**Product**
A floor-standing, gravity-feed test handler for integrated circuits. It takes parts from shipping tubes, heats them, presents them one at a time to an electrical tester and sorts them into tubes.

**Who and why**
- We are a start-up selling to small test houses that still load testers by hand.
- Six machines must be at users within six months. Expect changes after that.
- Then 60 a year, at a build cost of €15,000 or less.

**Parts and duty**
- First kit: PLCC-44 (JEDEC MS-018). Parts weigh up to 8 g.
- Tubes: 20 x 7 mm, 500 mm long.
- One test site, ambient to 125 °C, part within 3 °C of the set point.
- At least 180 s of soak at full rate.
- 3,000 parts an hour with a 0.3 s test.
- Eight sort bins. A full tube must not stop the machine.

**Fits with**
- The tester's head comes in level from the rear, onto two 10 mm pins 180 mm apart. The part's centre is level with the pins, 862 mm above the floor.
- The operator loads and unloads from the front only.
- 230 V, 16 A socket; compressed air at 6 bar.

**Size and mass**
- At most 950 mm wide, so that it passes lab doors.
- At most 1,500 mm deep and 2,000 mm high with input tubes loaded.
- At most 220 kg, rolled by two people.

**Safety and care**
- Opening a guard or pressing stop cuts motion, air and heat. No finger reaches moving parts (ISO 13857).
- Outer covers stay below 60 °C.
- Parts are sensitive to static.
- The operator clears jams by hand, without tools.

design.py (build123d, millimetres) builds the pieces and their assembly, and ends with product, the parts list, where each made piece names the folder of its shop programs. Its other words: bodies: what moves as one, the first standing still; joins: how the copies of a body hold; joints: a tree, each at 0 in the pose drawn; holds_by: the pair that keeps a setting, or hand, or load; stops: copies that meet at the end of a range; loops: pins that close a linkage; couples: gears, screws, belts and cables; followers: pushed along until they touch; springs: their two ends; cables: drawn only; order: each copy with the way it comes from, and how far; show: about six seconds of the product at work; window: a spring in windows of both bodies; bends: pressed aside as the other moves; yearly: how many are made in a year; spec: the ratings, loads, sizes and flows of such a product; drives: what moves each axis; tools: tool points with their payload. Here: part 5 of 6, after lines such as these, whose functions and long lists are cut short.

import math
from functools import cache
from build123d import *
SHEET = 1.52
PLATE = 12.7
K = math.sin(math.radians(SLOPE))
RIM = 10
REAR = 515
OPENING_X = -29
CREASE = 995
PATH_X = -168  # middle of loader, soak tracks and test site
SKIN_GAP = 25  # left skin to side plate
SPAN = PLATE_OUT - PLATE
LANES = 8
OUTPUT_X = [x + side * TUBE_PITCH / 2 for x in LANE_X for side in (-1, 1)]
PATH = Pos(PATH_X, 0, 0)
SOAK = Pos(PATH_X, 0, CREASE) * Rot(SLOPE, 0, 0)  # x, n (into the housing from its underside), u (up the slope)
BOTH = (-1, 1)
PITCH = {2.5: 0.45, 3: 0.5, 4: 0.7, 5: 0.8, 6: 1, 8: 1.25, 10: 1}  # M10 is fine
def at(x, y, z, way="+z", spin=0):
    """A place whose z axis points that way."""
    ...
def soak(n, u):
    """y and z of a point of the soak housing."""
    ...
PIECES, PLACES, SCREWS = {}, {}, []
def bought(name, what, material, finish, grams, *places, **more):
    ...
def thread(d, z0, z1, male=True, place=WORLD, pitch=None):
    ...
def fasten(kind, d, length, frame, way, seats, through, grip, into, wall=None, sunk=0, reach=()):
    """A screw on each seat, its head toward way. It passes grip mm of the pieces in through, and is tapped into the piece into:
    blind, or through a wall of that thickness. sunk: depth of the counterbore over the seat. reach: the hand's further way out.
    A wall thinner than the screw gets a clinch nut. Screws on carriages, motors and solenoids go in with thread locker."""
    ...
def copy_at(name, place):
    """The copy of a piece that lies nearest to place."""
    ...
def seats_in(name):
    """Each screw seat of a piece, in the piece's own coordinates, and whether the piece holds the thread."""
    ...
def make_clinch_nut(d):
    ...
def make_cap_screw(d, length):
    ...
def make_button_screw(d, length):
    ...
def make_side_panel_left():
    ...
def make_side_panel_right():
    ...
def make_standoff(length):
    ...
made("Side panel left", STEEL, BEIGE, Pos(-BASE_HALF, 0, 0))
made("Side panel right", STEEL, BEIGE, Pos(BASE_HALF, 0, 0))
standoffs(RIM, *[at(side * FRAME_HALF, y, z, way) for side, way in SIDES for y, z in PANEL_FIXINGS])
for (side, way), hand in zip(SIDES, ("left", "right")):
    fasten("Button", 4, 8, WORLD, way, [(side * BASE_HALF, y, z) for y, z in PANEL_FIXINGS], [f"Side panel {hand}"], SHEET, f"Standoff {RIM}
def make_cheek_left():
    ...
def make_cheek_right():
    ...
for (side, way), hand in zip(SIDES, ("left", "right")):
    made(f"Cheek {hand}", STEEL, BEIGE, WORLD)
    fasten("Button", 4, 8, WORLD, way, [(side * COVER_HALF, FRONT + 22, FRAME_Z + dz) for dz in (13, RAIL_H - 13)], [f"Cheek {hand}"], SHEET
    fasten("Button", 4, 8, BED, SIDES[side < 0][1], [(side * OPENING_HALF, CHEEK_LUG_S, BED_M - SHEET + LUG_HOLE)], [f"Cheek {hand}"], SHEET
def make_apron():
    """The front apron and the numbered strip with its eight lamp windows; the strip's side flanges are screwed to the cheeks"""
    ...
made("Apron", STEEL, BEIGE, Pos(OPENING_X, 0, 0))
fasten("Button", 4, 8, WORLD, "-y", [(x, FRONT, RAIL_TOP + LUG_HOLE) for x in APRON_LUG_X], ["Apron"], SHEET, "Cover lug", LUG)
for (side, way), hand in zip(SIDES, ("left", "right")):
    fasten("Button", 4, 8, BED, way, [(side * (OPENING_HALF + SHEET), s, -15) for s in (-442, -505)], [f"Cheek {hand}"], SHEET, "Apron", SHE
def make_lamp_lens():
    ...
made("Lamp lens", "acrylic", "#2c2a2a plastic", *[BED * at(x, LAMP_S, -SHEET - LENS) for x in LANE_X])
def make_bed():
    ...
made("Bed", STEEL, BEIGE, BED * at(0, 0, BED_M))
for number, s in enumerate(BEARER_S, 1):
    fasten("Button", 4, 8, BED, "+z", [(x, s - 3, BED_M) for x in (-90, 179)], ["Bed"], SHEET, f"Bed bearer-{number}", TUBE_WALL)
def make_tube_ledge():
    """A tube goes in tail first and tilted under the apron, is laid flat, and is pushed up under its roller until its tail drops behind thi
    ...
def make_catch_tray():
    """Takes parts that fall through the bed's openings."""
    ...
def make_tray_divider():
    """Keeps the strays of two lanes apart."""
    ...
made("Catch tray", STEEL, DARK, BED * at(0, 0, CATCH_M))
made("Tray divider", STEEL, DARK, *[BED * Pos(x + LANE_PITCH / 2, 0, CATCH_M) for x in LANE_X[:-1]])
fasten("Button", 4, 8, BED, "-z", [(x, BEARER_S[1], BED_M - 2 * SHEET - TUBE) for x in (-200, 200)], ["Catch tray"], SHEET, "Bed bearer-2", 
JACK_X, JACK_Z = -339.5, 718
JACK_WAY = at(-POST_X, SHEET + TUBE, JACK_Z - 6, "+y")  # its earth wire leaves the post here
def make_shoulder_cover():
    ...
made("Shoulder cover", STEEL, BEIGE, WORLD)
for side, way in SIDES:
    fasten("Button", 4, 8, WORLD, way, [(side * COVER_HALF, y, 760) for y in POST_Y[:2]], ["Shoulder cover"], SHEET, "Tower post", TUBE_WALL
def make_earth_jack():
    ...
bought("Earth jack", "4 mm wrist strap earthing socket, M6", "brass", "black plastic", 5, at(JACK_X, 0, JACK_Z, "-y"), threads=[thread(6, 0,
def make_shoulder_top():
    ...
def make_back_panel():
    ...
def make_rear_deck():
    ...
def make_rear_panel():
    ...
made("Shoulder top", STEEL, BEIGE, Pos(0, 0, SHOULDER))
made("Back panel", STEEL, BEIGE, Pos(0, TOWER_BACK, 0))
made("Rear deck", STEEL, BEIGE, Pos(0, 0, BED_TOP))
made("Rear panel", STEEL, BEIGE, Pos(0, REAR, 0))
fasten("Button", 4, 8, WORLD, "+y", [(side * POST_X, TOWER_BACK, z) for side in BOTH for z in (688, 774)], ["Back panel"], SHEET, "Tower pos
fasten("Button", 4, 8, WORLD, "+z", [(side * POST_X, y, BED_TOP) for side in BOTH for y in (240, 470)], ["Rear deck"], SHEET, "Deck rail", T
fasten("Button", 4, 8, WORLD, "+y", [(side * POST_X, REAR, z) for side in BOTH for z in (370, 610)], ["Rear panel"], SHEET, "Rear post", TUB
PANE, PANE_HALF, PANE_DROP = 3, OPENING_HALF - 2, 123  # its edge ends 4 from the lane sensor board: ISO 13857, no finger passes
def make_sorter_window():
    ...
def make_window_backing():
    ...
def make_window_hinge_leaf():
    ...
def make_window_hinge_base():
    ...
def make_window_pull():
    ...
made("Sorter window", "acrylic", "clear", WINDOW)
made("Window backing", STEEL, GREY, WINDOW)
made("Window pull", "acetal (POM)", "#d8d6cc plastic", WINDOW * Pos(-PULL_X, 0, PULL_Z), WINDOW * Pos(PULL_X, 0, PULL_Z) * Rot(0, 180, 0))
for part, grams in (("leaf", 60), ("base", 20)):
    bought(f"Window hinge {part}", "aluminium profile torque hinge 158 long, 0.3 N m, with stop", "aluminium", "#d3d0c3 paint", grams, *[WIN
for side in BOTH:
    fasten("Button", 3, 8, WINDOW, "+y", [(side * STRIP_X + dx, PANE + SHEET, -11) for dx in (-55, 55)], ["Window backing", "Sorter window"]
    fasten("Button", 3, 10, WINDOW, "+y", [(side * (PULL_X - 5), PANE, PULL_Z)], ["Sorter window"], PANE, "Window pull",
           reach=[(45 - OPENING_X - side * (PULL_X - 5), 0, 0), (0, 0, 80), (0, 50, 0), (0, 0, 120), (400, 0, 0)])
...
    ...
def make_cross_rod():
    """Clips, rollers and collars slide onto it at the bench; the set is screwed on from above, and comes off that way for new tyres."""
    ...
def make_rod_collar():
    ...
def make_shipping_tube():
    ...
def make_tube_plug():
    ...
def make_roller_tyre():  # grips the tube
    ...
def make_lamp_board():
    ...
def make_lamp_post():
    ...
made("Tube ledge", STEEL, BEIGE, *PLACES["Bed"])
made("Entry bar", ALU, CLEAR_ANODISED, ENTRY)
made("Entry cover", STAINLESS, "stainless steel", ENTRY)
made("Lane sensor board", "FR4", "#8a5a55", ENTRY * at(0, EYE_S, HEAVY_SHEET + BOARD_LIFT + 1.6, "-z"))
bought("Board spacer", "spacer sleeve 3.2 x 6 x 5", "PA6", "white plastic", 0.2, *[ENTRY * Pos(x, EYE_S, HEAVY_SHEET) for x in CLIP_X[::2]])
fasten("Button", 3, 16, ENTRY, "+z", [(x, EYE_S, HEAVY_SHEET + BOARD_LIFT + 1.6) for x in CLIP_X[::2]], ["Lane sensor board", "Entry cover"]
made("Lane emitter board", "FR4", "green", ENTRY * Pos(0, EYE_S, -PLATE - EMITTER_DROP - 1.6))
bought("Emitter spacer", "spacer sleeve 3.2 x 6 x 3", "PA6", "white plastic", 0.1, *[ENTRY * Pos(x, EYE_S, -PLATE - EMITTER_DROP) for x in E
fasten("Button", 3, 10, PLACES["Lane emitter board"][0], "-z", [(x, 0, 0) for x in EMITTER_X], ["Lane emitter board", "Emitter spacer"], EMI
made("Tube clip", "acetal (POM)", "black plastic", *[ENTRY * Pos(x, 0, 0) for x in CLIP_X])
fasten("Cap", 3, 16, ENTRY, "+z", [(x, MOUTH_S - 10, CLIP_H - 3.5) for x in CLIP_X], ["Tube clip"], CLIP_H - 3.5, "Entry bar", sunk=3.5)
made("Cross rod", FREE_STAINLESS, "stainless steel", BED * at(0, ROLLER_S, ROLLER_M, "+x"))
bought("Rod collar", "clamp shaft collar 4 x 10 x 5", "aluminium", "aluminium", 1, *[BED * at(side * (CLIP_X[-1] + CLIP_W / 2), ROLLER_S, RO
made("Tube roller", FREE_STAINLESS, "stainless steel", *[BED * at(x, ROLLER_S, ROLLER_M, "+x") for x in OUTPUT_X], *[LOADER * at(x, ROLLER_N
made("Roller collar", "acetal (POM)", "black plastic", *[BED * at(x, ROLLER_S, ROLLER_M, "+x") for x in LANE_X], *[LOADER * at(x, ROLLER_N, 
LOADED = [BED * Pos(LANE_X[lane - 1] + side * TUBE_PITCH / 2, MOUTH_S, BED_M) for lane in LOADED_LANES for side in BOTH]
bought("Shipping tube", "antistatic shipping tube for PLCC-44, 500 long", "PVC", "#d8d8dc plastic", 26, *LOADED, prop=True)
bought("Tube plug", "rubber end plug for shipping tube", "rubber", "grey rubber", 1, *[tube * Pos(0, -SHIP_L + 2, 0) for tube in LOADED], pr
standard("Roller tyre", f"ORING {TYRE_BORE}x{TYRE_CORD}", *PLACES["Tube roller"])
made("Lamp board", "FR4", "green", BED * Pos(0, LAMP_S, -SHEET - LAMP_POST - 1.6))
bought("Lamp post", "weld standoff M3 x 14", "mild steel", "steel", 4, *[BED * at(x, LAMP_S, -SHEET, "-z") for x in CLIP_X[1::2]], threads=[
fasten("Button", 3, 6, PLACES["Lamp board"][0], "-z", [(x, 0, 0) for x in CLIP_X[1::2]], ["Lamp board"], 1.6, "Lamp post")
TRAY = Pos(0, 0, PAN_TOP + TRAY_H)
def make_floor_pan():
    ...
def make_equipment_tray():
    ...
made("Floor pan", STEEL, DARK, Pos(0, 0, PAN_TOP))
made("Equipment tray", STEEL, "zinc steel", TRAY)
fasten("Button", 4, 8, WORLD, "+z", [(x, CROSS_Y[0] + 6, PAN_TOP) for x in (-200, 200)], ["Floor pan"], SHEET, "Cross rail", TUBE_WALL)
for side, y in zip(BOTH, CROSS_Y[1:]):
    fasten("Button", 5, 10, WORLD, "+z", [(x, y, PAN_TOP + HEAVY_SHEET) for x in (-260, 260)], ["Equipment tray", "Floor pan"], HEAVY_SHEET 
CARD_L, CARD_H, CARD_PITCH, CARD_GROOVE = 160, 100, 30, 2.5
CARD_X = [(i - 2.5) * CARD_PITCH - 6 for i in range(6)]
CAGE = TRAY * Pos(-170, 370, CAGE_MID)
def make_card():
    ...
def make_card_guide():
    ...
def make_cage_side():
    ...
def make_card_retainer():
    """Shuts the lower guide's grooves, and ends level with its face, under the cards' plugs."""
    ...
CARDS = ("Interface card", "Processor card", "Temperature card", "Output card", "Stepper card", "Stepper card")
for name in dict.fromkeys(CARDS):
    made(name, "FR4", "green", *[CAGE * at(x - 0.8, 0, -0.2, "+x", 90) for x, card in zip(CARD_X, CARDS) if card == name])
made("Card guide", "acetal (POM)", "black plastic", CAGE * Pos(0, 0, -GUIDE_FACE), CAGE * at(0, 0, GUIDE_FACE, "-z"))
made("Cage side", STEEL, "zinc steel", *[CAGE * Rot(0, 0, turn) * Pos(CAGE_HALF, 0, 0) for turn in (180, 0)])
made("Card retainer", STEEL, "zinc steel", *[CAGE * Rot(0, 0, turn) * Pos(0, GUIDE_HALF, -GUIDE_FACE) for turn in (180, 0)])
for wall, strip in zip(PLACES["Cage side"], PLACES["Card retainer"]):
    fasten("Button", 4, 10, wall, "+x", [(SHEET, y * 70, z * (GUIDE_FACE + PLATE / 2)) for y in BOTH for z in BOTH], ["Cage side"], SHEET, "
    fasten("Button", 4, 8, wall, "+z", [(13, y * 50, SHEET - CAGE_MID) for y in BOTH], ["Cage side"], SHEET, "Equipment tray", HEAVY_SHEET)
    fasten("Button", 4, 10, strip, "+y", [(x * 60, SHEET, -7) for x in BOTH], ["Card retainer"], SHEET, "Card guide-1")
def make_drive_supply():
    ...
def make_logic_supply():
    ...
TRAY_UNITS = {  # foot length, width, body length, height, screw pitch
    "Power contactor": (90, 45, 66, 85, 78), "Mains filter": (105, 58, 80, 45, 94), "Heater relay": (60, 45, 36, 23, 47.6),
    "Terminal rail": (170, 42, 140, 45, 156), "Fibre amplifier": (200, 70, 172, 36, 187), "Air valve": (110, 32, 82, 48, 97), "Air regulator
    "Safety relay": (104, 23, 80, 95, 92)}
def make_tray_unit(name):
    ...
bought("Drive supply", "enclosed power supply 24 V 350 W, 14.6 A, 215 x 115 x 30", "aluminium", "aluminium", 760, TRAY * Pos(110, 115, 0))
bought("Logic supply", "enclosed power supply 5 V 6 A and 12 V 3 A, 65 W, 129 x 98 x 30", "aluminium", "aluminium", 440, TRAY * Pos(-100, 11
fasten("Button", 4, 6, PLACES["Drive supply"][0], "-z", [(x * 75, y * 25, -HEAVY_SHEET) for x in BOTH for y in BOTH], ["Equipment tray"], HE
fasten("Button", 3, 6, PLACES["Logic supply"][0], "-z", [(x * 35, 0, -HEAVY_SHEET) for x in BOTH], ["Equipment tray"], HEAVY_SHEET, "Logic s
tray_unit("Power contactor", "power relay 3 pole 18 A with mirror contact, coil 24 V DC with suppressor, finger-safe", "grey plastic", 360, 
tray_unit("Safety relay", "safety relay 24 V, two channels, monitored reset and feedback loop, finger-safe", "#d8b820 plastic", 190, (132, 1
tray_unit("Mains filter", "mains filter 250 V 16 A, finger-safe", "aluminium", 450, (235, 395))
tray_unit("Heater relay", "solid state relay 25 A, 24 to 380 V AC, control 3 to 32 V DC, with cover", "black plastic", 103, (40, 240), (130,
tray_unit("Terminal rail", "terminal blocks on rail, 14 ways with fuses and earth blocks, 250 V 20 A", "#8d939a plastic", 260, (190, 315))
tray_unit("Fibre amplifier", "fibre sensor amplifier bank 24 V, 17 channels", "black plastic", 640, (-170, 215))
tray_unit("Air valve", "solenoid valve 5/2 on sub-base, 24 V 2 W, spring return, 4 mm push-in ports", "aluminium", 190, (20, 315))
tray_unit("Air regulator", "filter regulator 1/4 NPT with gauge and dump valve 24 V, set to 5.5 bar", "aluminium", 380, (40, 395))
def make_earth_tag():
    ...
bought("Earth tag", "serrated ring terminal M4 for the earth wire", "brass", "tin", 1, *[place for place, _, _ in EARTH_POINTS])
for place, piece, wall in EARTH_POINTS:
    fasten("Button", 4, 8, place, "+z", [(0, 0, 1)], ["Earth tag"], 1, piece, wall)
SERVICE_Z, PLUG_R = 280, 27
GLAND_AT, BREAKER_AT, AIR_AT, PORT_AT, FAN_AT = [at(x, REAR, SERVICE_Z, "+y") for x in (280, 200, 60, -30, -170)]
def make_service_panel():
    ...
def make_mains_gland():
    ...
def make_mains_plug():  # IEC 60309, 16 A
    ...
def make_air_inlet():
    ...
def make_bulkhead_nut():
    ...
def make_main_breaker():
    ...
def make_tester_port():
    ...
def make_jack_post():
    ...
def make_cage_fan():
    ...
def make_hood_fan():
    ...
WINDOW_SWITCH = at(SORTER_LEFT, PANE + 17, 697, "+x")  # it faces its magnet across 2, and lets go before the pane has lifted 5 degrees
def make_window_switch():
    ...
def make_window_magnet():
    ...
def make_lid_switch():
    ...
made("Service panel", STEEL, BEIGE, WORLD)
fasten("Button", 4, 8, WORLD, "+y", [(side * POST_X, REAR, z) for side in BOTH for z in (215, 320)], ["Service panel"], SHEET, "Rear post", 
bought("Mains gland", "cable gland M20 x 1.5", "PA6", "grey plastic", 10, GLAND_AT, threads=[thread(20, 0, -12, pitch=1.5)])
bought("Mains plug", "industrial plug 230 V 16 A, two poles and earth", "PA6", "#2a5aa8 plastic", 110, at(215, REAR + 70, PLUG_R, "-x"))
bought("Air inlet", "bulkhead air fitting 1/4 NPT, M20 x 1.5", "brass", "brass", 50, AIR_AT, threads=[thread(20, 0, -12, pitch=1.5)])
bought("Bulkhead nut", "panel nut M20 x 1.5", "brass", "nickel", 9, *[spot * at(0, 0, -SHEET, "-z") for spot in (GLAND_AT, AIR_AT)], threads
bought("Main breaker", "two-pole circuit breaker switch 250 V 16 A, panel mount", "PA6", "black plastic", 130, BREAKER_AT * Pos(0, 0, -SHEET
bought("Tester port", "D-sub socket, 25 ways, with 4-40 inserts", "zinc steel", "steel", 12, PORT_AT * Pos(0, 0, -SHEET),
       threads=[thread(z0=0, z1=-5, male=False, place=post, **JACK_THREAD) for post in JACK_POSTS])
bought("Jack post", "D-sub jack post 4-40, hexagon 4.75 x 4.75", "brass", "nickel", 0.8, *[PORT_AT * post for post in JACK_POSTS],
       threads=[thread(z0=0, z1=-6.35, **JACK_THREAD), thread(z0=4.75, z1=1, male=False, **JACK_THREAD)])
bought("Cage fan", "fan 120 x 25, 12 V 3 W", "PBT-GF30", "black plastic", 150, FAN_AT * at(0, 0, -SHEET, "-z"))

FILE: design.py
bought("Hood fan", "fan 60 x 25, 24 V 2 W", "PBT-GF30", "black plastic", 55, PLACES["Lower hood"][0])
bought("Lid switch", "interlock switch with plunger, two contacts, 250 V 5 A, enclosed", "PA6", "black plastic", 12, SOAK * Pos(SPAN - 10, DOOR_N - 14, 465))
bought("Window switch", "coded magnetic safety switch, two channels, 24 V 0.2 A, on within 3 mm, off beyond 8", "ABS", "black plastic", 7, WINDOW_SWITCH)
bought("Window magnet", "coded magnet for a safety switch, 18 x 10 x 7", "ABS", "black plastic", 3.8, at(OPENING_X - PANE_HALF + 5, PANE, WINDOW_SWITCH.position.Z, "+y"))
fasten("Button", 3, 20, WINDOW_SWITCH, "+z", [(side * 6, 2, 13) for side in BOTH], ["Window switch"], 13, "Sorter plate left", PLATE)
fasten("Button", 3, 6, BREAKER_AT, "+z", [(0, side * 26, 0) for side in BOTH], ["Service panel"], SHEET, "Main breaker")
fasten("Button", 4, 10, FAN_AT, "+z", [(x * 52.5, y * 52.5, 0) for x in BOTH for y in BOTH], ["Service panel"], SHEET, "Cage fan")
fasten("Button", 4, 10, PLACES["Hood fan"][0], "-z", [(x * 25, y * 25, -SHEET) for x in BOTH for y in BOTH], ["Middle panel"], SHEET, "Hood fan")
fasten("Button", 3, 16, PLACES["Lid switch"][0], "-x", [(0, -2, u) for u in (-10, -3)], ["Lid switch"], 10, "Tower plate right", PLATE)

for name, entry in PIECES.items():  # the tapped holes of bought units
    if "material" in entry and "bought" in entry and "threads" not in entry:
        holes = [thread(s["d"], -s["grip"], -s["grip"] - (s["wall"] or math.ceil(s["length"] - s["grip"] + 1.5 * PITCH[s["d"]])), False, seat) for seat, s, holds in seats_in(name) if holds]
        entry.update({"threads": holes} if holes else {})


def copies(name, piece):
    return [place * piece for place in PLACES[name]]


if __name__ == "__main__":
    assembly = Compound(children=[
        *copies("Side panel left", make_side_panel_left()),  # Side panel left
        *copies("Side panel right", make_side_panel_right()),  # Side panel right
        *copies("Standoff 10", make_standoff(10)),  # Standoff 10
        *copies("Button screw M4x8", make_button_screw(4, 8)),  # Button screw M4x8
        *copies("Cheek left", make_cheek_left()),  # Cheek left
        *copies("Cheek right", make_cheek_right()),  # Cheek right
        *copies("Apron", make_apron()),  # Apron
        *copies("Clinch nut 4", make_clinch_nut(4)),  # Clinch nut 4
        *copies("Lamp lens", make_lamp_lens()),  # Lamp lens
        *copies("Bed", make_bed()),  # Bed
        *copies("Catch tray", make_catch_tray()),  # Catch tray
        *copies("Tray divider", make_tray_divider()),  # Tray divider
        *copies("Shoulder cover", make_shoulder_cover()),  # Shoulder cover
        *copies("Earth jack", make_earth_jack()),  # Earth jack
        *copies("Shoulder top", make_shoulder_top()),  # Shoulder top
        *copies("Back panel", make_back_panel()),  # Back panel
        *copies("Rear deck", make_rear_deck()),  # Rear deck
        *copies("Rear panel", make_rear_panel()),  # Rear panel
        *copies("Sorter window", make_sorter_window()),  # Sorter window
        *copies("Window backing", make_window_backing()),  # Window backing
        *copies("Window pull", make_window_pull()),  # Window pull
        *copies("Window hinge leaf", make_window_hinge_leaf()),  # Window hinge leaf
        *copies("Window hinge base", make_window_hinge_base()),  # Window hinge base
        *copies("Button screw M3x8", make_button_screw(3, 8)),  # Button screw M3x8
        *copies("Button screw M3x10", make_button_screw(3, 10)),  # Button screw M3x10
        *copies("Upper cover", make_upper_cover()),  # Upper cover
        *copies("Middle panel", make_middle_panel()),  # Middle panel
        *copies("Tower skin left", make_tower_skin_left()),  # Tower skin left
        *copies("Standoff 25", make_standoff(25)),  # Standoff 25
        *copies("Button screw M3x5", make_button_screw(3, 5)),  # Button screw M3x5
        *copies("Clinch nut 3", make_clinch_nut(3)),  # Clinch nut 3
        *copies("Tower skin right", make_tower_skin_right()),  # Tower skin right
        *copies("Standoff 70", make_standoff(70)),  # Standoff 70
        *copies("Upper hood", make_upper_hood()),  # Upper hood
        *copies("Lower hood", make_lower_hood()),  # Lower hood
        *copies("Lid", make_lid()),  # Lid
        *copies("Lid handle", make_lid_handle()),  # Lid handle
        *copies("Cap screw M4x16", make_cap_screw(4, 16)),  # Cap screw M4x16
        *copies("Lid hinge base", make_lid_hinge_base()),  # Lid hinge base
        *copies("Lid hinge leaf", make_lid_hinge_leaf()),  # Lid hinge leaf
        *copies("Button screw M4x12", make_button_screw(4, 12)),  # Button screw M4x12
        *copies("Hinge doubler", make_hinge_doubler()),  # Hinge doubler
        *copies("Latch base", make_latch_base()),  # Latch base
        *copies("Latch lever", make_latch_lever()),  # Latch lever
        *copies("Latch keeper", make_latch_keeper()),  # Latch keeper
        *copies("Button screw M3x12", make_button_screw(3, 12)),  # Button screw M3x12
        *copies("Button plate", make_button_plate()),  # Button plate
        *copies("Stop button", make_stop_button()),  # Stop button
        *copies("Key switch", make_key_switch()),  # Key switch
        *copies("Ring nut", make_ring_nut()),  # Ring nut
        *copies("Hot surface sign", make_hot_surface_sign()),  # Hot surface sign
        *copies("Load switch", make_load_switch()),  # Load switch
        *copies("Beacon bracket", make_beacon_bracket()),  # Beacon bracket
        *copies("Beacon base", make_beacon_base()),  # Beacon base
        *copies("Beacon lens", make_beacon_lens()),  # Beacon lens
        *copies("Beacon cap", make_beacon_cap()),  # Beacon cap
        *copies("Exhaust pipe", make_exhaust_pipe()),  # Exhaust pipe
        *copies("Air hose", make_air_hose()),  # Air hose
        *copies("Console bezel", make_console_bezel()),  # Console bezel
        *copies("Small key", make_small_key()),  # Small key
        *copies("Soft key", make_soft_key()),  # Soft key
        *copies("Wide key", make_wide_key()),  # Wide key
        *copies("Insert", make_insert()),  # Insert
        *copies("Button screw M3x6", make_button_screw(3, 6)),  # Button screw M3x6
        *copies("Keypad board", make_keypad_board()),  # Keypad board
        *copies("Key contact", make_key_contact()),  # Key contact
        *copies("Console lock", make_console_lock()),  # Console lock
        *copies("Lock nut", make_lock_nut()),  # Lock nut
        *copies("Console case", make_console_case()),  # Console case
        *copies("Console bracket", make_console_bracket()),  # Console bracket
        *copies("Monitor tube", make_monitor_tube()),  # Monitor tube
        *copies("Monitor chassis", make_monitor_chassis()),  # Monitor chassis
        *copies("Button screw M5x10", make_button_screw(5, 10)),  # Button screw M5x10
        *copies("Side rail", make_frame_tube("Side rail")),  # Side rail
        *copies("Cross rail", make_frame_tube("Cross rail")),  # Cross rail
        *copies("Front post", make_frame_tube("Front post")),  # Front post
        *copies("Tower post", make_frame_tube("Tower post")),  # Tower post
        *copies("Rear post", make_frame_tube("Rear post")),  # Rear post
        *copies("Front beam", make_frame_tube("Front beam")),  # Front beam
        *copies("Rear beam", make_frame_tube("Rear beam")),  # Rear beam
        *copies("Tower tie", make_frame_tube("Tower tie")),  # Tower tie
        *copies("Deck rail", make_frame_tube("Deck rail")),  # Deck rail
        *copies("Deck tie", make_frame_tube("Deck tie")),  # Deck tie
        *copies("Slope rail", make_frame_tube("Slope rail")),  # Slope rail
        *copies("Bed bearer", make_frame_tube("Bed bearer")),  # Bed bearer
        *copies("Cover lug", make_cover_lug()),  # Cover lug
        *copies("Castor pad", make_castor_pad()),  # Castor pad
        *copies("Castor plate", make_castor_plate()),  # Castor plate
        *copies("Castor fork", make_castor_fork()),  # Castor fork
        *copies("Castor wheel", make_castor_wheel()),  # Castor wheel
        *copies("Castor brake", make_castor_brake()),  # Castor brake
        *copies("Button screw M8x12", make_button_screw(8, 12)),  # Button screw M8x12
        *copies("Motor bracket", make_motor_bracket()),  # Motor bracket
        *copies("Rod washer", make_rod_washer()),  # Rod washer
        *copies("Frame washer", make_frame_washer()),  # Frame washer
        *copies("Frame shim", make_frame_shim()),  # Frame shim
        *copies("Flex clamp", make_flex_clamp()),  # Flex clamp
        *copies("Slope plate", make_slope_plate()),  # Slope plate
        *copies("Docking plate", make_docking_plate()),  # Docking plate
        *copies("Docking pin", make_docking_pin()),  # Docking pin
        *copies("Tower plate left", make_tower_plate_left()),  # Tower plate left
        *copies("Cap screw M5x20", make_cap_screw(5, 20)),  # Cap screw M5x20
        *copies("Cap screw M5x12", make_cap_screw(5, 12)),  # Cap screw M5x12
        *copies("Cap screw M5x16", make_cap_screw(5, 16)),  # Cap screw M5x16
        *copies("Tower plate right", make_tower_plate_right()),  # Tower plate right
        *copies("Cap screw M5x25", make_cap_screw(5, 25)),  # Cap screw M5x25
        *copies("Side felt left", make_side_felt_left()),  # Side felt left
        *copies("Side felt right", make_side_felt_right()),  # Side felt right
        *copies("Floor felt", make_floor_felt()),  # Floor felt
        *copies("End felt", make_end_felt()),  # End felt
        *copies("Front felt", make_front_felt()),  # Front felt
        *copies("Hinge felt", make_hinge_felt()),  # Hinge felt
        *copies("Rear felt", make_rear_felt()),  # Rear felt
        *copies("Sill felt", make_sill_felt()),  # Sill felt
        *copies("Lid felt", make_lid_felt()),  # Lid felt
        *copies("Soak liner", make_soak_liner()),  # Soak liner
        *copies("Site liner", make_site_liner()),  # Site liner
        *copies("Inner door", make_inner_door()),  # Inner door
        *copies("Door seal", make_door_seal()),  # Door seal
        *copies("Wall spacer", make_wall_spacer()),  # Wall spacer
        *copies("Plate spacer", make_plate_spacer()),  # Plate spacer
        *copies("Slide bush", make_slide_bush()),  # Slide bush
        *copies("Cap screw M5x80", make_cap_screw(5, 80)),  # Cap screw M5x80
        *copies("Button screw M4x10", make_button_screw(4, 10)),  # Button screw M4x10
        *copies("Soak plate", make_soak_plate()),  # Soak plate
        *copies("Soak guide", make_soak_guide()),  # Soak guide
        *copies("Mouth guide", make_mouth_guide()),  # Mouth guide
        *copies("Leaf stop", make_leaf_stop()),  # Leaf stop
        *copies("Strip heater", make_strip_heater()),  # Strip heater
        *copies("Cap screw M4x14", make_cap_screw(4, 14)),  # Cap screw M4x14
        *copies("Cutout", make_cutout()),  # Cutout
        *copies("Fibre head 7", make_fibre_head(7)),  # Fibre head 7
        *copies("Blower motor", make_blower_motor()),  # Blower motor
        *copies("Blower shaft", make_blower_shaft()),  # Blower shaft
        *copies("Cable bush 7", make_cable_bush(7)),  # Cable bush 7
        *copies("Cable bush 14", make_cable_bush(14)),  # Cable bush 14
        *copies("Cable bush 20", make_cable_bush(20)),  # Cable bush 20
        *copies("Blower wheel", make_blower_wheel()),  # Blower wheel
        *copies("Cap screw M4x12", make_cap_screw(4, 12)),  # Cap screw M4x12
        *copies("Deck plate", make_deck_plate()),  # Deck plate
        *copies("Mouth block", make_mouth_block()),  # Mouth block
        *copies("Hold pad", make_hold_pad()),  # Hold pad
        *copies("Beam head", make_beam_head()),  # Beam head
        *copies("Tube holder", make_tube_holder()),  # Tube holder
        *copies("Holder cap", make_holder_cap()),  # Holder cap
        *copies("Tube comb", make_tube_comb()),  # Tube comb
        *copies("Kit strap", make_kit_strap()),  # Kit strap
        *copies("Kit locator", make_kit_locator()),  # Kit locator
        *copies("Thumb screw 25", make_thumb_screw(25)),  # Thumb screw 25
        *copies("Thumb screw 45", make_thumb_screw(45)),  # Thumb screw 45
        *copies("Roller pin", make_roller_pin()),  # Roller pin
        *copies("Cap screw M4x30", make_cap_screw(4, 30)),  # Cap screw M4x30
        *copies("Index carriage", make_index_carriage()),  # Index carriage
        *copies("Index cap", make_index_cap()),  # Index cap
        *copies("Gate blade", make_gate_blade()),  # Gate blade
        *copies("Gate tooth", make_gate_tooth()),  # Gate tooth
        *copies("Cap screw M3x25", make_cap_screw(3, 25)),  # Cap screw M3x25
        *copies("Index rod", make_index_rod()),  # Index rod
        *copies("Bumper 10", make_bumper(10)),  # Bumper 10
        *copies("Stop collar 10", make_stop_collar(10)),  # Stop collar 10
        *copies("Ball bush 10", make_ball_bush(10)),  # Ball bush 10
        *copies("Cap screw M3x6", make_cap_screw(3, 6)),  # Cap screw M3x6
        *copies("Set screw", make_set_screw()),  # Set screw
        *copies("Idler block", make_idler_block()),  # Idler block
        *copies("Index motor", make_index_motor()),  # Index motor
        *copies("Index motor shaft", make_index_motor_shaft()),  # Index motor shaft
        *copies("Index pulley", make_index_pulley()),  # Index pulley
        *copies("Index idler stud", make_index_idler_stud()),  # Index idler stud
        *copies("Index idler", make_index_idler()),  # Index idler
        *copies("Index belt", make_index_belt()),  # Index belt
        *copies("Index belt clamp", make_index_belt_clamp()),  # Index belt clamp
        *copies("Cap screw M3x10", make_cap_screw(3, 10)),  # Cap screw M3x10
        *copies("Index flex arm", make_index_flex_arm()),  # Index flex arm
        *copies("Flex shelf", make_flex_shelf()),  # Flex shelf
        *copies("Barrel", make_barrel()),  # Barrel
        *copies("Barrel jaw", make_barrel_jaw()),  # Barrel jaw
        *copies("Spline sleeve", make_spline_sleeve()),  # Spline sleeve
        *copies("Spline shaft", make_spline_shaft()),  # Spline shaft
        *copies("Yoke", make_yoke()),  # Yoke
        *copies("Bearing cap", make_bearing_cap()),  # Bearing cap
        *copies("Tilt mount", make_tilt_mount()),  # Tilt mount
        *copies("Rod bush", make_rod_bush()),  # Rod bush
        *copies("Journal bush", make_journal_bush()),  # Journal bush
        *copies("Tilt stop pin", make_tilt_stop_pin()),  # Tilt stop pin
        *copies("Tilt encoder", make_tilt_encoder()),  # Tilt encoder
        *copies("Tilt encoder hub", make_tilt_encoder_hub()),  # Tilt encoder hub
        *copies("Bearing inner", make_bearing_inner()),  # Bearing inner
        *copies("Bearing outer", make_bearing_outer()),  # Bearing outer
        *copies("Tilt motor", make_tilt_motor()),  # Tilt motor
        *copies("Tilt motor shaft", make_tilt_motor_shaft()),  # Tilt motor shaft
        *copies("Coupling", make_coupling()),  # Coupling
        *copies("Cap screw M4x35", make_cap_screw(4, 35)),  # Cap screw M4x35
        *copies("Yoke rod", make_yoke_rod()),  # Yoke rod
        *copies("Bumper 8", make_bumper(8)),  # Bumper 8
        *copies("Stop collar 8", make_stop_collar(8)),  # Stop collar 8
        *copies("Shuttle motor", make_shuttle_motor()),  # Shuttle motor
        *copies("Shuttle motor shaft", make_shuttle_motor_shaft()),  # Shuttle motor shaft
        *copies("Cable drum", make_cable_drum()),  # Cable drum
        *copies("Tension block", make_tension_block()),  # Tension block
        *copies("Tension spring", make_tension_spring()),  # Tension spring
        *copies("Shoulder screw", make_shoulder_screw()),  # Shoulder screw
        *copies("Shuttle idler stud", make_shuttle_idler_stud()),  # Shuttle idler stud
        *copies("Shuttle idler", make_shuttle_idler()),  # Shuttle idler
        *copies("Shuttle cable", make_shuttle_cable()),  # Shuttle cable
        *copies("Belt clamp", make_belt_clamp()),  # Belt clamp
        *copies("Actuator plate", make_actuator_plate()),  # Actuator plate
        *copies("Site track", make_site_track()),  # Site track
        *copies("Site cover", make_site_cover()),  # Site cover
        *copies("Singulator pin", make_singulator_pin()),  # Singulator pin
        *copies("Site stop pin", make_site_stop_pin()),  # Site stop pin
        *copies("Stop link", make_stop_link()),  # Stop link
        *copies("Plunger ram", make_plunger_ram()),  # Plunger ram
        *copies("Lead pusher", make_lead_pusher()),  # Lead pusher
        *copies("Stop nut", make_stop_nut()),  # Stop nut
        *copies("Plunger cylinder", make_plunger_cylinder()),  # Plunger cylinder
        *copies("Piston rod", make_piston_rod()),  # Piston rod
        *copies("Piston switch", make_piston_switch()),  # Piston switch
        *copies("Air fitting", make_air_fitting()),  # Air fitting
        *copies("Site heater", make_site_heater()),  # Site heater
        *copies("Temperature probe", make_temperature_probe()),  # Temperature probe
        *copies("Fibre head 3", make_fibre_head(3)),  # Fibre head 3
        *copies("Contactor body", make_contactor_body()),  # Contactor body
        *copies("Contactor springs", make_contactor_springs()),  # Contactor springs
        *copies("Contactor plate", make_contactor_plate()),  # Contactor plate
        *copies("Socket shim", make_socket_shim()),  # Socket shim
        *copies("Socket washer", make_socket_washer()),  # Socket washer
        *copies("Site pin", make_site_pin()),  # Site pin
        *copies("Ejector", make_ejector()),  # Ejector
        *copies("Ejector spring", make_ejector_spring()),  # Ejector spring
        *copies("Ejector washer", make_ejector_washer()),  # Ejector washer
        *copies("Cap screw M3x50", make_cap_screw(3, 50)),  # Cap screw M3x50
        *copies("Cap screw M5x45", make_cap_screw(5, 45)),  # Cap screw M5x45
        *copies("Cap screw M3x12", make_cap_screw(3, 12)),  # Cap screw M3x12
        *copies("Exit track left", make_exit_track_left()),  # Exit track left
        *copies("Exit track right", make_exit_track_right()),  # Exit track right
        *copies("Sorter plate left", make_sorter_plate_left()),  # Sorter plate left
        *copies("Clinch nut 5", make_clinch_nut(5)),  # Clinch nut 5
        *copies("Sorter plate right", make_sorter_plate_right()),  # Sorter plate right
        *copies("Sorter base", make_sorter_base()),  # Sorter base
        *copies("Sorter shield", make_sorter_shield()),  # Sorter shield
        *copies("Sort carriage", make_sort_carriage()),  # Sort carriage
        *copies("Sort cap", make_sort_cap()),  # Sort cap
        *copies("Gate pin", make_gate_pin()),  # Gate pin
        *copies("Stop shoe", make_stop_shoe()),  # Stop shoe
        *copies("Shuttle eye", make_shuttle_eye()),  # Shuttle eye
        *copies("Button screw M3x20", make_button_screw(3, 20)),  # Button screw M3x20
        *copies("Sort rod", make_sort_rod()),  # Sort rod
        *copies("Bumper 12", make_bumper(12)),  # Bumper 12
        *copies("Stop collar 12", make_stop_collar(12)),  # Stop collar 12
        *copies("Ball bush 12", make_ball_bush(12)),  # Ball bush 12
        *copies("Sort motor", make_sort_motor()),  # Sort motor
        *copies("Sort motor shaft", make_sort_motor_shaft()),  # Sort motor shaft
        *copies("Cap screw M4x10", make_cap_screw(4, 10)),  # Cap screw M4x10
        *copies("Sort pulley", make_sort_pulley()),  # Sort pulley
        *copies("Sort idler stud", make_sort_idler_stud()),  # Sort idler stud
        *copies("Sort idler", make_sort_idler()),  # Sort idler
        *copies("Idler nut", make_idler_nut()),  # Idler nut
        *copies("Sort belt", make_sort_belt()),  # Sort belt
        *copies("Sort belt clamp", make_sort_belt_clamp()),  # Sort belt clamp
        *copies("Flex trough", make_flex_trough()),  # Flex trough
        *copies("Sort flex arm", make_sort_flex_arm()),  # Sort flex arm
        *copies("Home sensor", make_home_sensor()),  # Home sensor
        *copies("Solenoid", make_solenoid()),  # Solenoid
        *copies("Solenoid plunger", make_solenoid_plunger()),  # Solenoid plunger
        *copies("Tube ledge", make_tube_ledge()),  # Tube ledge
        *copies("Entry bar", make_entry_bar()),  # Entry bar
        *copies("Entry cover", make_entry_cover()),  # Entry cover
        *copies("Lane sensor board", make_lane_sensor_board()),  # Lane sensor board
        *copies("Board spacer", make_board_spacer()),  # Board spacer
        *copies("Button screw M3x16", make_button_screw(3, 16)),  # Button screw M3x16
        *copies("Lane emitter board", make_lane_emitter_board()),  # Lane emitter board
        *copies("Emitter spacer", make_emitter_spacer()),  # Emitter spacer
        *copies("Tube clip", make_tube_clip()),  # Tube clip
        *copies("Cap screw M3x16", make_cap_screw(3, 16)),  # Cap screw M3x16
        *copies("Cross rod", make_cross_rod()),  # Cross rod
        *copies("Rod collar", make_rod_collar()),  # Rod collar
        *copies("Tube roller", make_tube_roller()),  # Tube roller
        *copies("Roller collar", make_roller_collar()),  # Roller collar
        *copies("Shipping tube", make_shipping_tube()),  # Shipping tube
        *copies("Tube plug", make_tube_plug()),  # Tube plug
        *copies("Roller tyre", make_roller_tyre()),  # Roller tyre
        *copies("Lamp board", make_lamp_board()),  # Lamp board
        *copies("Lamp post", make_lamp_post()),  # Lamp post
        *copies("Floor pan", make_floor_pan()),  # Floor pan
        *copies("Equipment tray", make_equipment_tray()),  # Equipment tray
        *copies("Interface card", make_card()),  # Interface card
        *copies("Processor card", make_card()),  # Processor card
        *copies("Temperature card", make_card()),  # Temperature card
        *copies("Output card", make_card()),  # Output card
        *copies("Stepper card", make_card()),  # Stepper card
        *copies("Card guide", make_card_guide()),  # Card guide
        *copies("Cage side", make_cage_side()),  # Cage side
        *copies("Card retainer", make_card_retainer()),  # Card retainer
        *copies("Drive supply", make_drive_supply()),  # Drive supply
        *copies("Logic supply", make_logic_supply()),  # Logic supply
        *copies("Button screw M4x6", make_button_screw(4, 6)),  # Button screw M4x6
        *copies("Power contactor", make_tray_unit("Power contactor")),  # Power contactor
        *copies("Safety relay", make_tray_unit("Safety relay")),  # Safety relay
        *copies("Mains filter", make_tray_unit("Mains filter")),  # Mains filter
        *copies("Heater relay", make_tray_unit("Heater relay")),  # Heater relay
        *copies("Terminal rail", make_tray_unit("Terminal rail")),  # Terminal rail
        *copies("Fibre amplifier", make_tray_unit("Fibre amplifier")),  # Fibre amplifier
        *copies("Air valve", make_tray_unit("Air valve")),  # Air valve
        *copies("Air regulator", make_tray_unit("Air regulator")),  # Air regulator
        *copies("Earth tag", make_earth_tag()),  # Earth tag
        *copies("Service panel", make_service_panel()),  # Service panel
        *copies("Mains gland", make_mains_gland()),  # Mains gland
        *copies("Mains plug", make_mains_plug()),  # Mains plug
        *copies("Air inlet", make_air_inlet()),  # Air inlet
        *copies("Bulkhead nut", make_bulkhead_nut()),  # Bulkhead nut
        *copies("Main breaker", make_main_breaker()),  # Main breaker
        *copies("Tester port", make_tester_port()),  # Tester port
        *copies("Jack post", make_jack_post()),  # Jack post
        *copies("Cage fan", make_cage_fan()),  # Cage fan
        *copies("Hood fan", make_hood_fan()),  # Hood fan
        *copies("Lid switch", make_lid_switch()),  # Lid switch
        *copies("Window switch", make_window_switch()),  # Window switch
        *copies("Window magnet", make_window_magnet()),  # Window magnet
    ])


# ================================================================ the product
def each(*names):
    """All copies of the pieces named; a name with its number is one copy."""
    return [copy for name in names for copy in ([f"{name}-{i + 1}" for i in range(len(PLACES[name]))] if name in PLACES else [name])]


def members(screw):
    return {copy_at(name, screw["place"]) for name in (*screw["through"], screw["into"])}


def body(*names):
    """These copies and the screws that hold them together."""
    return each(*names) + [s[part] for s in SCREWS if members(s) <= set(each(*names)) for part in ("copy", "nut") if part in s]


def place_of(copy):
    name, number = copy.rsplit("-", 1)
    return PLACES[name][int(number) - 1]


def point(frame, x=0, y=0, z=0):
    return [round(v, 3) for v in (frame * Pos(x, y, z)).position]


def axis_of(frame):
    return [round(v, 6) for v in Plane(frame).z_dir]


def joined(kind, name, *others):
    """Each copy of a piece, joined to the nearest copy of each of the others."""
    return [[copy, copy_at(other, place_of(copy)), kind] for copy in each(name) for other in others]


X, Y, Z = Vector(1, 0, 0), Vector(0, 1, 0), Vector(0, 0, 1)
N, U = Vector(0, K, K), Vector(0, -K, K)  # on the bed: s and m


CLINCHED = {s["nut"]: copy_at(s["into"], s["place"]) for s in SCREWS if "nut" in s}


def put(names, way=None, travel=80, **more):
    """A sheet gets its clinch nuts on the press first."""
    pressed, parts = [], []
    for copy in each(*names.split(", ")):
        nuts = [step for nut, sheet in CLINCHED.items() if sheet == copy for step in axially(nut, travel=4)]
        pressed += [{"group": f"{copy} with nuts", "steps": [{"put": [copy]}, *nuts]}] if nuts else []
        parts.append(f"@{copy} with nuts" if nuts else copy)
    return [*pressed, {"put": parts, **({"from": list(way), "travel": travel} if way else {}), **more}]


def axially(name, sense=1, travel=40):
    """Each copy in turn, with the other parts of its unit, along its own z axis."""
    units = zip(*[each(part) for part in name.split(", ")])
    return [{"put": list(unit), "from": [sense * v for v in axis_of(place_of(unit[0]))], "travel": travel} for unit in units]


def aside(name, steps, way=None, travel=150, **more):
    """A group that is built on the bench and then put in."""
    return [{"group": name, "steps": steps}, *put(f"@{name}", way, travel, **more)]


def with_screws(steps, driven):
    """Adds each screw after the step that brings the last of its pieces; a step marked "later" leaves them to the next."""
    order, there, groups = [], set(), {}
    for step in steps:
        if "group" in step:
            inner, groups["@" + step["group"]] = with_screws(step["steps"], driven)
            order.append({**step, "steps": inner})
            continue
        order.append({key: value for key, value in step.items() if key != "later"})
        there.update(copy for name in step["put"] for copy in groups.get(name, [name]))
        ready = {}
        for screw in SCREWS:
            if not step.get("later") and screw["copy"] not in driven and screw.setdefault("members", None if "members" in screw else members(screw)) <= there:
                ready.setdefault((tuple(v * (screw["length"] + 3) for v in axis_of(screw["place"])), *screw["reach"]), []).append(screw["copy"])
                driven.add(screw["copy"])
        order += [{"put": names, "path": [list(move) for move in path]} for path, names in ready.items()]
    return order, there


def tower_drive_steps(name, number, wheel, idler_block):
    shaft = Vector(axis_of(PLACES[f"{name} motor"][0]))
    return (put(f"Motor bracket-{number}", X) + put(f"{name} motor, {name} motor shaft", -shaft, 30) + put(wheel, shaft, 25) + axially(f"Set screw-{number}")
            + idler_block + put(f"{name} idler stud, {name} idler", shaft, 15))


def some(name, first, last=None):
    """The copies of a piece from one number to another."""
    return ", ".join(each(name)[first - 1:last])


FRAME_STEPS = (
    put("Side rail") + put("Cross rail", Z) + put("Castor pad", -Z) + put("Front post, Tower post, Rear post", Z) + put("Slope rail-1", -X) + put("Slope rail-2", X)
    + put("Bed bearer", U) + put("Cover lug-1, Cover lug-2", Z) + put("Cover lug-3, Cover lug-4", U) + put("Deck rail", Z) + put("Deck tie", Z)
    + put("Front beam, Rear beam", Z) + put("Tower tie", Z))
TRAY_STEPS = (
    put("Equipment tray") + put("Drive supply, Logic supply, Earth tag-1, " + ", ".join(TRAY_UNITS), Z)
    + aside("card cage", put("Cage side-1") + put("Card guide", X) + put("Cage side-2", X) + put("Card retainer-1", -Y)
            + put(", ".join(dict.fromkeys(CARDS)), Y, 170) + put("Card retainer-2", Y), Z))
ROLLER_ROW = sorted(each("Tube clip") + each("Tube roller")[:len(OUTPUT_X)] + each("Roller collar")[:LANES], key=lambda copy: place_of(copy).position.X)
SORTER_STEPS = (
    put("Entry bar") + put("Entry cover", U) + put("Board spacer", U) + put("Lane sensor board", U) + put("Emitter spacer", -U) + put("Lane emitter board", -U)
    + aside("roller set", put("Cross rod") + put("Rod collar-1", -X) + [step for copy in ROLLER_ROW for step in put(copy, X, 600)] + put("Rod collar-2", X)
            + put(some("Roller tyre", 1, len(OUTPUT_X)), in_place="opened"), U)
    + put("Sorter plate left", -X) + put("Window switch", X) + put(some("Frame washer", 7, 10), X)
    + aside("sort drive", put("Sorter base") + put("Sort motor, Sort motor shaft", -U) + put("Sort pulley", U) + axially("Set screw-3") + put("Sort idler stud, Sort idler", U)
            + put("Idler nut", -U), X)
    + aside("right sorter plate", put("Sorter plate right") + put(some("Frame washer", 11), -X), X)
    + aside("sort shuttle", put("Sort carriage") + put("Ball bush 12-1", -X) + put("Ball bush 12-2, Ball bush 12-3", X)
            + aside("shuttle gate", put("Solenoid-5, Solenoid plunger-5") + put("Gate pin", U), -U) + put("Stop shoe-3", U) + put("Sort cap", U) + put("Shuttle eye", U)
            + put("Sort flex arm", X) + put("Flex clamp-4", Z), N)
    + put("Bumper 12", N, 120) + put("Stop collar 12", N, 120) + put("Sort rod", X, 700)
    + put("Sort belt clamp", path=[list(N * 4), [80, 0, 0], list(U * 12), list(N * 100)], later=True) + put("Sort belt", in_place="threaded"))
SITE_STEPS = (
    put("Actuator plate") + [step for i in (2, 3, 4) for step in put(f"Solenoid-{i}, Solenoid plunger-{i}", -Y)]
    + aside("cylinder", put("Plunger cylinder, Piston rod, Piston switch") + axially("Air fitting"), -Y) + put("Plunger ram", Y)
    + aside("site stop", put("Stop link") + put("Site stop pin", Y), Y) + put("Stop nut-2", Y) + put("Stop nut-1", Y)
    + put("Singulator pin", Y) + put("Front felt", Y) + put(", ".join(each("Wall spacer")[4:]), Y) + put("Site liner", Y)
    + aside("chute", put("Site track") + put("Site heater, Temperature probe-2, Earth tag-4", X) + axially("Set screw-4") + put("Site pin", Y), Y)
    + aside("exit track", put("Exit track left") + put("Exit track right", X), -Z) + put("Earth tag-5", -Y)
    + put("Lead pusher, Stop shoe-1, Stop shoe-2", Y) + put("Site cover", Y) + put("Fibre head 3", Y))
SOAK_STEPS = put("Soak plate") + put("Soak guide", N) + put(some("Leaf stop", 1, 8), N) + put("Earth tag-3, Strip heater, Cutout, Temperature probe-1, " + some("Fibre head 7", 1, 8), -N)
MOUTH_STEPS = (
    put("Mouth block") + put(some("Fibre head 7", 9), -N)
    + [step for i in (1, 2, 3, 4) for step in aside(f"mouth hold {i}", put(f"Solenoid-{6 + i}, Solenoid plunger-{6 + i}") + put(f"Hold pad-{i}", N), -N)]
    + put("Mouth guide", N) + put(some("Leaf stop", 9), N))
LOADER_STEPS = (
    put("Deck plate") + aside("mouths", MOUTH_STEPS, -U) + put("Kit locator", U)
    + aside("tube holder", put("Tube holder") + put(", ".join(each("Tube roller")[len(OUTPUT_X):]), -N) + put(", ".join(each("Roller tyre")[len(OUTPUT_X):]), in_place="opened")
            + put(", ".join(each("Roller collar")[LANES:]), -N) + axially("Roller pin", 1, 90) + put("Tube comb", U) + put("Holder cap", N), U)
    + put("Kit strap", U) + put("Thumb screw 25, Thumb screw 45", U))
BRAKES = {1: ["Castor brake-1"], 2: ["Castor brake-2"]}
KEYS = each("Soft key", "Small key", "Wide key")
UNDER_GUARD = [list(U * 50), list(N * 160)]
ORDER = (
    [{"group": "frame", "steps": FRAME_STEPS}] + put("@frame") + put("Cable bush 7", Y, 15)
    + [step for i in (1, 2, 3, 4) for step in put(", ".join([f"Castor plate-{i}", f"Castor fork-{i}", f"Castor wheel-{i}", *BRAKES.get(i, [])]), -Z, 40)]
    + put("Floor pan", Y, 920) + aside("tray", TRAY_STEPS, Y, 540)
    + aside("sorter", SORTER_STEPS, path=[[1, 0, 0], [0, 245, 0], [0, 0, 300]]) + put(some("Frame shim", 4, 5), -Y, 400) + put(some("Frame shim", 6), Y, 400)
    + [step for copy in each("Rod washer")[6:] for step in axially(copy)] + put("Home sensor-3", -X) + put("Stop nut-5", -X)
    + aside("shield", put("Flex trough") + put("Flex clamp-3", Z) + put("Sorter shield", Y) + put("Cable bush 14-2", Y), path=[[0, 0, -30], [0, 100, 0], [0, 0, 250]])
    + put("Tower plate left", -X) + put(some("Frame washer", 1, 3), -X) + put(some("Frame shim", 1, 3), X) + put("Tower plate right", X) + put(some("Frame washer", 4, 6), X)
    + aside("test site", SITE_STEPS, Z, 400) + put("Slope plate", path=[list(N * -6), list(U * 100), list(N * -80)])
    + put("Side felt left, Side felt right", N, 250) + put("Floor felt", path=UNDER_GUARD) + put(", ".join(each("Wall spacer")[:4]), N) + put("Soak liner", path=UNDER_GUARD) + put("Cable bush 20", -X, 15)
    + axially("Blower motor, Blower shaft", -1, 70) + put("Blower wheel", N) + put("Set screw-5, Set screw-6", -U, 60) + put("Plate spacer", N)
    + aside("soak tracks", SOAK_STEPS, N) + put("Slide bush", N) + put("End felt", U, 180)
    + aside("barrel", put("Barrel") + put("Barrel jaw", Plane(BARREL).y_dir)
            + aside("yoke", put("Yoke") + axially("Rod bush") + axially("Journal bush") + put("Tilt stop pin", X), Y) + put("Spline sleeve", -X), Y)
    + put("Bumper 8", Y) + put("Stop collar 8", Y) + put("Spline shaft, Yoke rod", X, 400)
    + axially("Bearing inner, Bearing outer") + put("Bearing cap", -X) + put("Tilt encoder, Tilt encoder hub", -X) + put("Coupling", X)
    + aside("tilt drive", put("Tilt mount") + put("Tilt motor, Tilt motor shaft", X), X)
    + tower_drive_steps("Shuttle", 2, "Cable drum", aside("tensioner", put("Tension block") + put("Tension spring", X), -X) + put("Shoulder screw", -X))
    + put("Shuttle cable", in_place="threaded") + put("Belt clamp", Y) + aside("flex shelf", put("Flex shelf") + put("Flex clamp-1", N), N)
    + aside("input carriage", put("Index carriage") + put("Ball bush 10", X)
            + aside("input gate", put("Index cap") + put("Solenoid-1, Solenoid plunger-1", N) + put("Solenoid-6, Solenoid plunger-6", N) + put("Gate blade, Gate tooth", -N), N)
            + put("Index flex arm", X) + put("Flex clamp-2", N),
            path=[list(U * 30), list(N * 150)])
    + axially("Beam head", -1) + [step for name in ("Bumper 10", "Stop collar 10") for step in put(name, path=[list(U * 25), list(N * 150)])]
    + put("Index rod", X, 400) + [step for copy in each("Rod washer")[:6] for step in axially(copy)]
    + tower_drive_steps("Index", 1, "Index pulley", put("Idler block", -X)) + put("Index belt clamp", U, later=True) + put("Index belt", in_place="threaded")
    + put("Lid switch", N) + aside("loader", LOADER_STEPS, U) + put("Sill felt", Y) + put("Hinge felt", N)
    + aside("docking plate", put("Docking plate") + put("Docking pin", Y) + put("Rear felt", -Y), Y) + put("Socket shim", Y)
    + aside("socket", put("Contactor body, Contactor springs, Contactor plate") + put("Ejector spring", -Y) + put("Ejector", -Y) + put("Ejector washer", Y), Y) + put("Socket washer", Y)
    + put("Home sensor-1, Home sensor-2", -X) + put("Stop nut-3, Stop nut-4", -X) + put("Exhaust pipe, Earth tag-2", X) + axially(f"Standoff {SKIN_GAP}") + axially(f"Standoff {MOTOR_BAY}")
    + aside("window", put("Sorter window") + put("Window backing, Window magnet", Y) + axially("Window hinge base, Window hinge leaf"), -Y, 120)
    + put("Shoulder cover", -Y, 220) + put("Earth jack", -Y) + put("Shoulder top", path=[[0, 0, 3], [400, 0, 0]])
    + aside("catch tray", put("Catch tray") + put("Tray divider", U) + put("Cable bush 14-3", X, 20), -U, 60) + aside("bed", put("Bed") + put("Tube ledge", U), U, 80) + put("Cheek left, Cheek right", U) + put("Window pull", -Y)
    + aside("middle panel", put("Middle panel") + put("Hood fan, Button plate", -Y) + put("Lower hood, Stop button, Key switch", -Y) + put("Ring nut", Y), -Y)
    + aside("upper cover", put("Upper cover") + put("Upper hood", -N) + put("Cable bush 14-1", N) + put("Load switch", -Y), -N) + put("Tower skin left", -X)
    + aside("right skin", put("Tower skin right") + aside("beacon", put("Beacon bracket") + put("Beacon base, Beacon lens, Beacon cap", Z), N), X, 220)
    + aside("lid", put("Lid") + put("Latch keeper", U) + put("Hinge doubler", -N) + put("Lid felt", -N) + put("Inner door", -N) + put("Door seal", -N) + put("Lid handle", -X), N)
    + [step for i in (1, 2) for step in put(f"Lid hinge base-{i}, Lid hinge leaf-{i}", N)] + axially("Latch base, Latch lever") + put("Hot surface sign", U)
    + put("Console bracket", X, 400) + put("Monitor tube, Monitor chassis", -Y, 250) + put("Console case", path=[[0, 0, 5], [0, 250, 0]])
    + aside("bezel", put("Console bezel") + axially("Insert", 1, 10) + put("Console lock", -Y) + put("Lock nut, Small key, Soft key, Wide key", Y) + aside("keypad", put("Keypad board") + put("Key contact", -Y), Y), -Y)
    + put("Air hose", X, 130)
    + [step for i in range(1, len(LOADED) + 1) for step in aside(f"tube {i}", put(f"Shipping tube-{i}") + put(f"Tube plug-{i}", -N),
                                                                path=[list(N * -32), list(U * 60)], turn={"at": point(LOADED[0]), "axis": list(X), "angle": -0.2})]
    + aside("apron", put("Apron") + put("Lamp post", -U) + put("Lamp lens", -U) + put("Lamp board", -U), U)
    + put("Rear deck", Z) + put("Back panel", Y, 30)
    + aside("service panel", put("Service panel") + put("Mains gland, Air inlet", Y) + put("Bulkhead nut, Main breaker, Tester port, Cage fan, Earth tag-6", -Y) + put("Jack post", Y), Y)
    + put("Rear panel", Y) + axially(f"Standoff {RIM}") + put("Side panel left", -X) + put("Side panel right", X) + put("Mains plug", Y))

WELDS = [
    *[[rail, f"Side rail-{i}", "weld"] for rail in each("Cross rail") for i in (1, 2)],
    *[[bearer, f"Slope rail-{i}", "weld"] for bearer in each("Bed bearer") for i in (1, 2)],
    *[join for name in ("Front post", "Tower post", "Rear post") for join in joined("weld", name, "Side rail")],
    *joined("weld", "Castor pad", "Side rail", "Cross rail"), *joined("weld", "Slope rail", "Front post", "Tower post"),
    *joined("weld", "Deck rail", "Rear post", "Tower post", "Deck tie"), *joined("weld", "Tower tie", "Front beam", "Rear beam"),
    *[[post, beam, "weld"] for post, beam in zip(each("Tower post"), each("Front beam", "Front beam", "Rear beam", "Rear beam"))],
    *[[lug, on, "weld"] for lug, on in zip(each("Cover lug"), ["Cross rail-1"] * 2 + ["Bed bearer-2"] * 2)]]  # MIG fillets


def joint(name, kind, on, moves, where, axis, travel=None, **more):
    return {"name": name, "type": kind, "on": on, "moves": moves, "at": point(where), "axis": list(axis), **({"range": travel} if travel else {}), **more}


def drive(name, by, rated, peak, speed):
    return {"joint": name, "by": each(*by), "rated": rated, "peak": peak, "speed": speed, "brake": False}


def spring(copy, sizes, foot, head):
    return {"copy": copy, "from": [foot, point(place_of(copy))], "to": [head, point(place_of(copy), z=sizes["fitted_length"])]}

GATE_JOINTS = [  # joint, carrier, moving body, its copies, stroke, newtons
    ("input gate", "input carriage", "gate blade", ["Gate blade"], SOLENOID_STROKE, 3), ("singulator hold", "frame", "hold pin", ["Singulator pin-1"], SOLENOID_STROKE, 2),
    ("singulator release", "frame", "release pin", ["Singulator pin-2", "Stop shoe-1"], SOLENOID_STROKE, 2), ("site stop", "frame", "stop pin", ["Stop link", "Site stop pin", "Stop shoe-2"], STOP_STROKE, 3),
    ("shuttle gate", "sort shuttle", "gate pin", ["Gate pin", "Stop shoe-3"], SOLENOID_STROKE, 3), ("input release", "input carriage", "gate tooth", ["Gate tooth"], SOLENOID_STROKE, 3),
    *[(f"mouth hold {i}", "frame", f"hold pad {i}", [f"Hold pad-{i}"], SOLENOID_STROKE, 3) for i in (1, 2, 3, 4)]]
BELT_DRIVES = [  # joint, drive, pulley or drum, belt or cable, clamp
    ("input index", "Index", "Index pulley-1", "Index belt-1", "Index belt clamp-1"), ("soak shuttle", "Shuttle", "Cable drum-1", "Shuttle cable-1", "Belt clamp-1"),
    ("sort", "Sort", "Sort pulley-1", "Sort belt-1", "Sort belt clamp-1")]


def degrees_a_mm(name, wheel, clamp):
    lead = {"Index": 20 * 2, "Shuttle": math.pi * (DRUM_D + CABLE_D), "Sort": 30 * 3}[name]
    return round(math.copysign(360 / lead, Vector(axis_of(place_of(wheel))).cross(place_of(clamp).position - place_of(wheel).position).X), 2)


def lane(number, tube):
    return OPENING_X + OUTPUT_X[2 * number - 2 + tube] - PATH_X


# ---------------------------------------------------------------- cables and hoses
def lead(d, *corners, finish="grey rubber", on="frame"):
    """A cable on one body along straight runs, bent at each corner."""
    spots = [Vector(p) for p in corners]
    runs = [b - a for a, b in zip(spots, spots[1:])]
    wanted = [0] + [4.5 * d * math.tan(math.radians(a.get_angle(b)) / 2) for a, b in zip(runs, runs[1:])] + [0]
    room = [min(1, run.length / (a + b + 1e-6)) for run, a, b in zip(runs, wanted, wanted[1:])]
    cut = [0] + [w * min(a, b) for w, a, b in zip(wanted[1:], room, room[1:])] + [0]
    through = []
    for start, run, a, b in zip(spots, runs, cut, cut[1:]):
        for along in (a, run.length - b)[:1 + (run.length - a - b > 1)]:
            through.append([on, point(Pos(start + run.normalized() * along)), [round(v, 4) for v in run.normalized()]])
    return {"d": d, "finish": finish, "through": through}


def flat_core(fixed, carriage, moving):
    """One way of a flat cable: on the frame up to its rolling bend, and from there on a carriage."""
    core = lead(FLEX_D, *fixed)
    return {**core, "through": core["through"] + lead(FLEX_D, *moving, on=carriage)["through"]}


def twin(*cables):
    """Each cable as two cores that run side by side, out and back."""
    return [{**cable, "d": cable["d"] / 2, "through": [[name, point(Pos(Vector(spot) + Vector(0.2, 0.18, 0.08) * side * cable["d"])), way] for name, spot, way in cable["through"]]}
            for cable in cables for side in BOTH]


def top_of(copy, x=0, y=0):
    """A terminal of a unit on the tray."""
    name = copy.rsplit("-", 1)[0]
    return point(place_of(copy), x, y, TRAY_UNITS[name][3] if name in TRAY_UNITS else 21)


def rise(spot, z):
    return [spot, (spot[0], spot[1], z)]


def bridge(d, a, b, **more):
    z = max(a[2], b[2]) + 30
    return lead(d, *rise(a, z), *rise(b, z)[::-1], **more)


def card(slot, height, edge=-1):
    """From a plug on a card's front or rear edge, out and up over the cage."""
    x, y, z = point(CAGE, CARD_X[slot] + 1, edge * CARD_L / 2, height)
    return [(x, y, z), *rise((x, y + edge * (26 - height / 6), z), LOOM_Z + 7 * slot)]


def riser(column, row, start):
    """From start over the tray, up behind the sorter, through its shield and into the tower's motor bay."""
    x, y, z = 24 + 9 * column, 176 + 10 * row, 745 + 10 * row
    return [*start, (x, y, start[-1][2]), (x, y, z), (x, 54 + 10 * row, z)]


def to_height(path, z, *more):
    return [*path, (*path[-1][:2], z), *more]


def up_slope(path, n, u, *more):
    """On up the motor bay at the level n as far as u, then through points (x, n, u) of the soak housing."""
    x, y, _ = path[-1]
    return [*path, (x, y, CREASE + n / K - y), (x, *soak(n, u)), *[point(SOAK, *spot) for spot in more]]


def to_site(path, z, *more):
    """Through the right plate's window to points (x, y, z) before the actuator plate."""
    return to_height(path, z, (PATH_X + SPAN, 42, z), *[point(PATH, *spot) for spot in more])


def to_chute(path, dz, *more):
    y, z = HOT_WAYS[1]
    return to_height(path, z + dz, (path[-1][0], y, z + dz), (PATH_X + 100, y, z + dz), *[point(PATH, *spot) for spot in more])


def beside_sorter(start, x, y):
    return [*start, (0.8 * x, y, start[-1][2]), (x, y, start[-1][2])]


def to_input_carriage(way, u):
    """Along the shelf through its clamp, round the bend, through the carriage's clamp and on to the solenoid at u."""
    (low, high), lane, bend = [n + FLEX_D / 2 for n in INDEX_FLEX_N], INDEX_FLEX_U + 1.7 * way, INDEX_FLEX_X - INDEX_TRAVEL / 2 - 14
    n, hole = INDEX_WAY[0], INDEX_WAY[1] - 3 + 1.7 * way
    fixed = up_slope(riser(1, 1, card(OUTPUT, GATE_PLUG + way)), 60, 300, (201, n, 345), (201, n, hole), (150, n, hole), (120, low, lane), (INDEX_FLEX_X, low, lane), (bend, low, lane))
    moving = [(bend, high, lane), (INDEX_FLEX_X, high, lane), (50 - 1.7 * way, high, lane), (50 - 1.7 * way, high, INDEX_U + u), (9.4, high, INDEX_U + u)]
    return flat_core(fixed, "input carriage", [point(SOAK, *spot) for spot in moving])


def to_sort_shuttle(start, way, *more):
    """Through the shield into the trough and its clamp, round the bend, through the shuttle's clamp, along its arm and on through points (x, s, m)."""
    (x, _, z), y, low, high = point(SORT_FLEX_WAY, 1.7 * way), SORT_FLEX_Y + 1.7 * way, TROUGH_Z + SHEET + FLEX_D / 2, SORT_FLEX_Z + FLEX_D / 2
    bend, arm = (OPENING_X + PATH_X + OUTPUT_X[-1]) / 2 + SORT_FLEX_X + 14, PATH_X + SORT_HALF + 3
    fixed = [*start, (x, 180, start[-1][2]), (x, 180, z), (x, 150, z), (x - 20, 150, z), (-TROUGH_HALF + 20, 150, z), (-TROUGH_HALF + 20, y, low), (OPENING_X + SORT_FLEX_X, y, low), (bend, y, low)]
    moving = [(bend, y, high), (PATH_X + SORT_FLEX_X, y, high), (arm, y, high), (arm, 122, high), (arm, 104, 690 + way), (arm, 80, 690 + way)]
    return flat_core(fixed, "sort shuttle", moving + [point(SORT, *spot) for spot in more])


def tail(copy, z, out):
    """Straight into a unit along its axis."""
    return [point(place_of(copy), z=z + out), point(place_of(copy), z=z)]


LOOM_Z = 385
GATE_PLUG, HOLD_PLUG, FAN_PLUG, FEED_PLUG = 32.5, 6.5, -15.5, -36  # on the output card's edge
EYE_PLUG = -41.5  # on the interface card's edge
INTERFACE, PROCESSOR, TEMPERATURE, OUTPUT, STEPPER_1, STEPPER_2 = range(6)
MAINS, EARTH, HOT, AIR = [{"finish": sheath} for sheath in ("black rubber", "#7a9a20 silicone", "white silicone", "#2a78c8 rubber")]
TERMINALS = [top_of("Terminal rail-1", x - 5, y) for y in (-12, 12) for x in range(-50, 61, 20)]
DRIVE_POLES, LOGIC_POLES = [top_of("Drive supply-1", 99, y) for y in (-40, -20, 0, 40)], [top_of("Logic supply-1", 56, y) for y in (-30, 0, 30)]
SWITCHED_POLE = top_of("Power contactor-2", 10, -15)
GLAND_X, BREAKER_X, INLET_X, PORT_X, FAN_X = [place.position.X for place in (GLAND_AT, BREAKER_AT, AIR_AT, PORT_AT, FAN_AT)]
POWER_LEADS = [
    lead(9, point(place_of("Mains plug-1")), *rise((GLAND_X, REAR + 70, PLUG_R), SERVICE_Z), (GLAND_X, REAR - 44, SERVICE_Z), (BREAKER_X + 19, REAR - 44, SERVICE_Z), **MAINS),
    lead(6, (BREAKER_X, REAR - 49.5, 300), *rise(top_of("Mains filter-1", -35), 300)[::-1], **MAINS),
    bridge(6, top_of("Mains filter-1", 30), TERMINALS[11], **MAINS), bridge(6, TERMINALS[5], top_of("Power contactor-1", 20), **MAINS),
    bridge(5, TERMINALS[0], LOGIC_POLES[2], **MAINS), bridge(5, TERMINALS[2], DRIVE_POLES[3], **MAINS),
    bridge(6, top_of("Power contactor-1", -20, -15), top_of("Power contactor-2", 20, 15), **MAINS),
    *[bridge(5, top_of("Power contactor-2", -20, y), top_of(f"Heater relay-{i}", 10, y), **MAINS) for i, y in ((1, 15), (2, -15))],
    lead(3, *rise(TERMINALS[7], 290), *rise(point(TRAY, 130, 440, 2.5), 290)[::-1], point(place_of("Earth tag-1"), 0, 18, 2.5), **EARTH),
    lead(3, *to_height(riser(0, 2, rise(TERMINALS[1], 350)), 850, point(place_of("Earth tag-2"), 0, 18, 2.5)), **EARTH),
    lead(3, *to_height(beside_sorter(rise(TERMINALS[6], 440), -363.5, 112), JACK_WAY.position.Z, point(JACK_WAY, z=20), point(JACK_WAY, z=-12), (JACK_X - 2.5, 10, JACK_Z)), **EARTH),
    lead(3, *up_slope(riser(0, 2, rise(TERMINALS[1], 350)), 59, 92, (120, 59, 92), (108, 62, 112)), *[point(place_of("Earth tag-3"), 0, y, 2.5) for y in (34, 18)], **EARTH),
    lead(3, *to_chute(riser(0, 2, rise(TERMINALS[1], 350)), 0, (60, 144, 903)), *[point(place_of("Earth tag-4"), 0, y, 2.5) for y in (32, 18)], **EARTH),
    lead(3, *to_site(riser(2, 0, rise(TERMINALS[1], 350)), 868, (150, 42, 868)), *[point(place_of("Earth tag-5"), 0, y, 2.5) for y in (34, 18)], **EARTH),
    lead(3, *rise(TERMINALS[7], 320), *[point(place_of("Earth tag-6"), 0, y, 2.5) for y in (50, 18)], **EARTH),
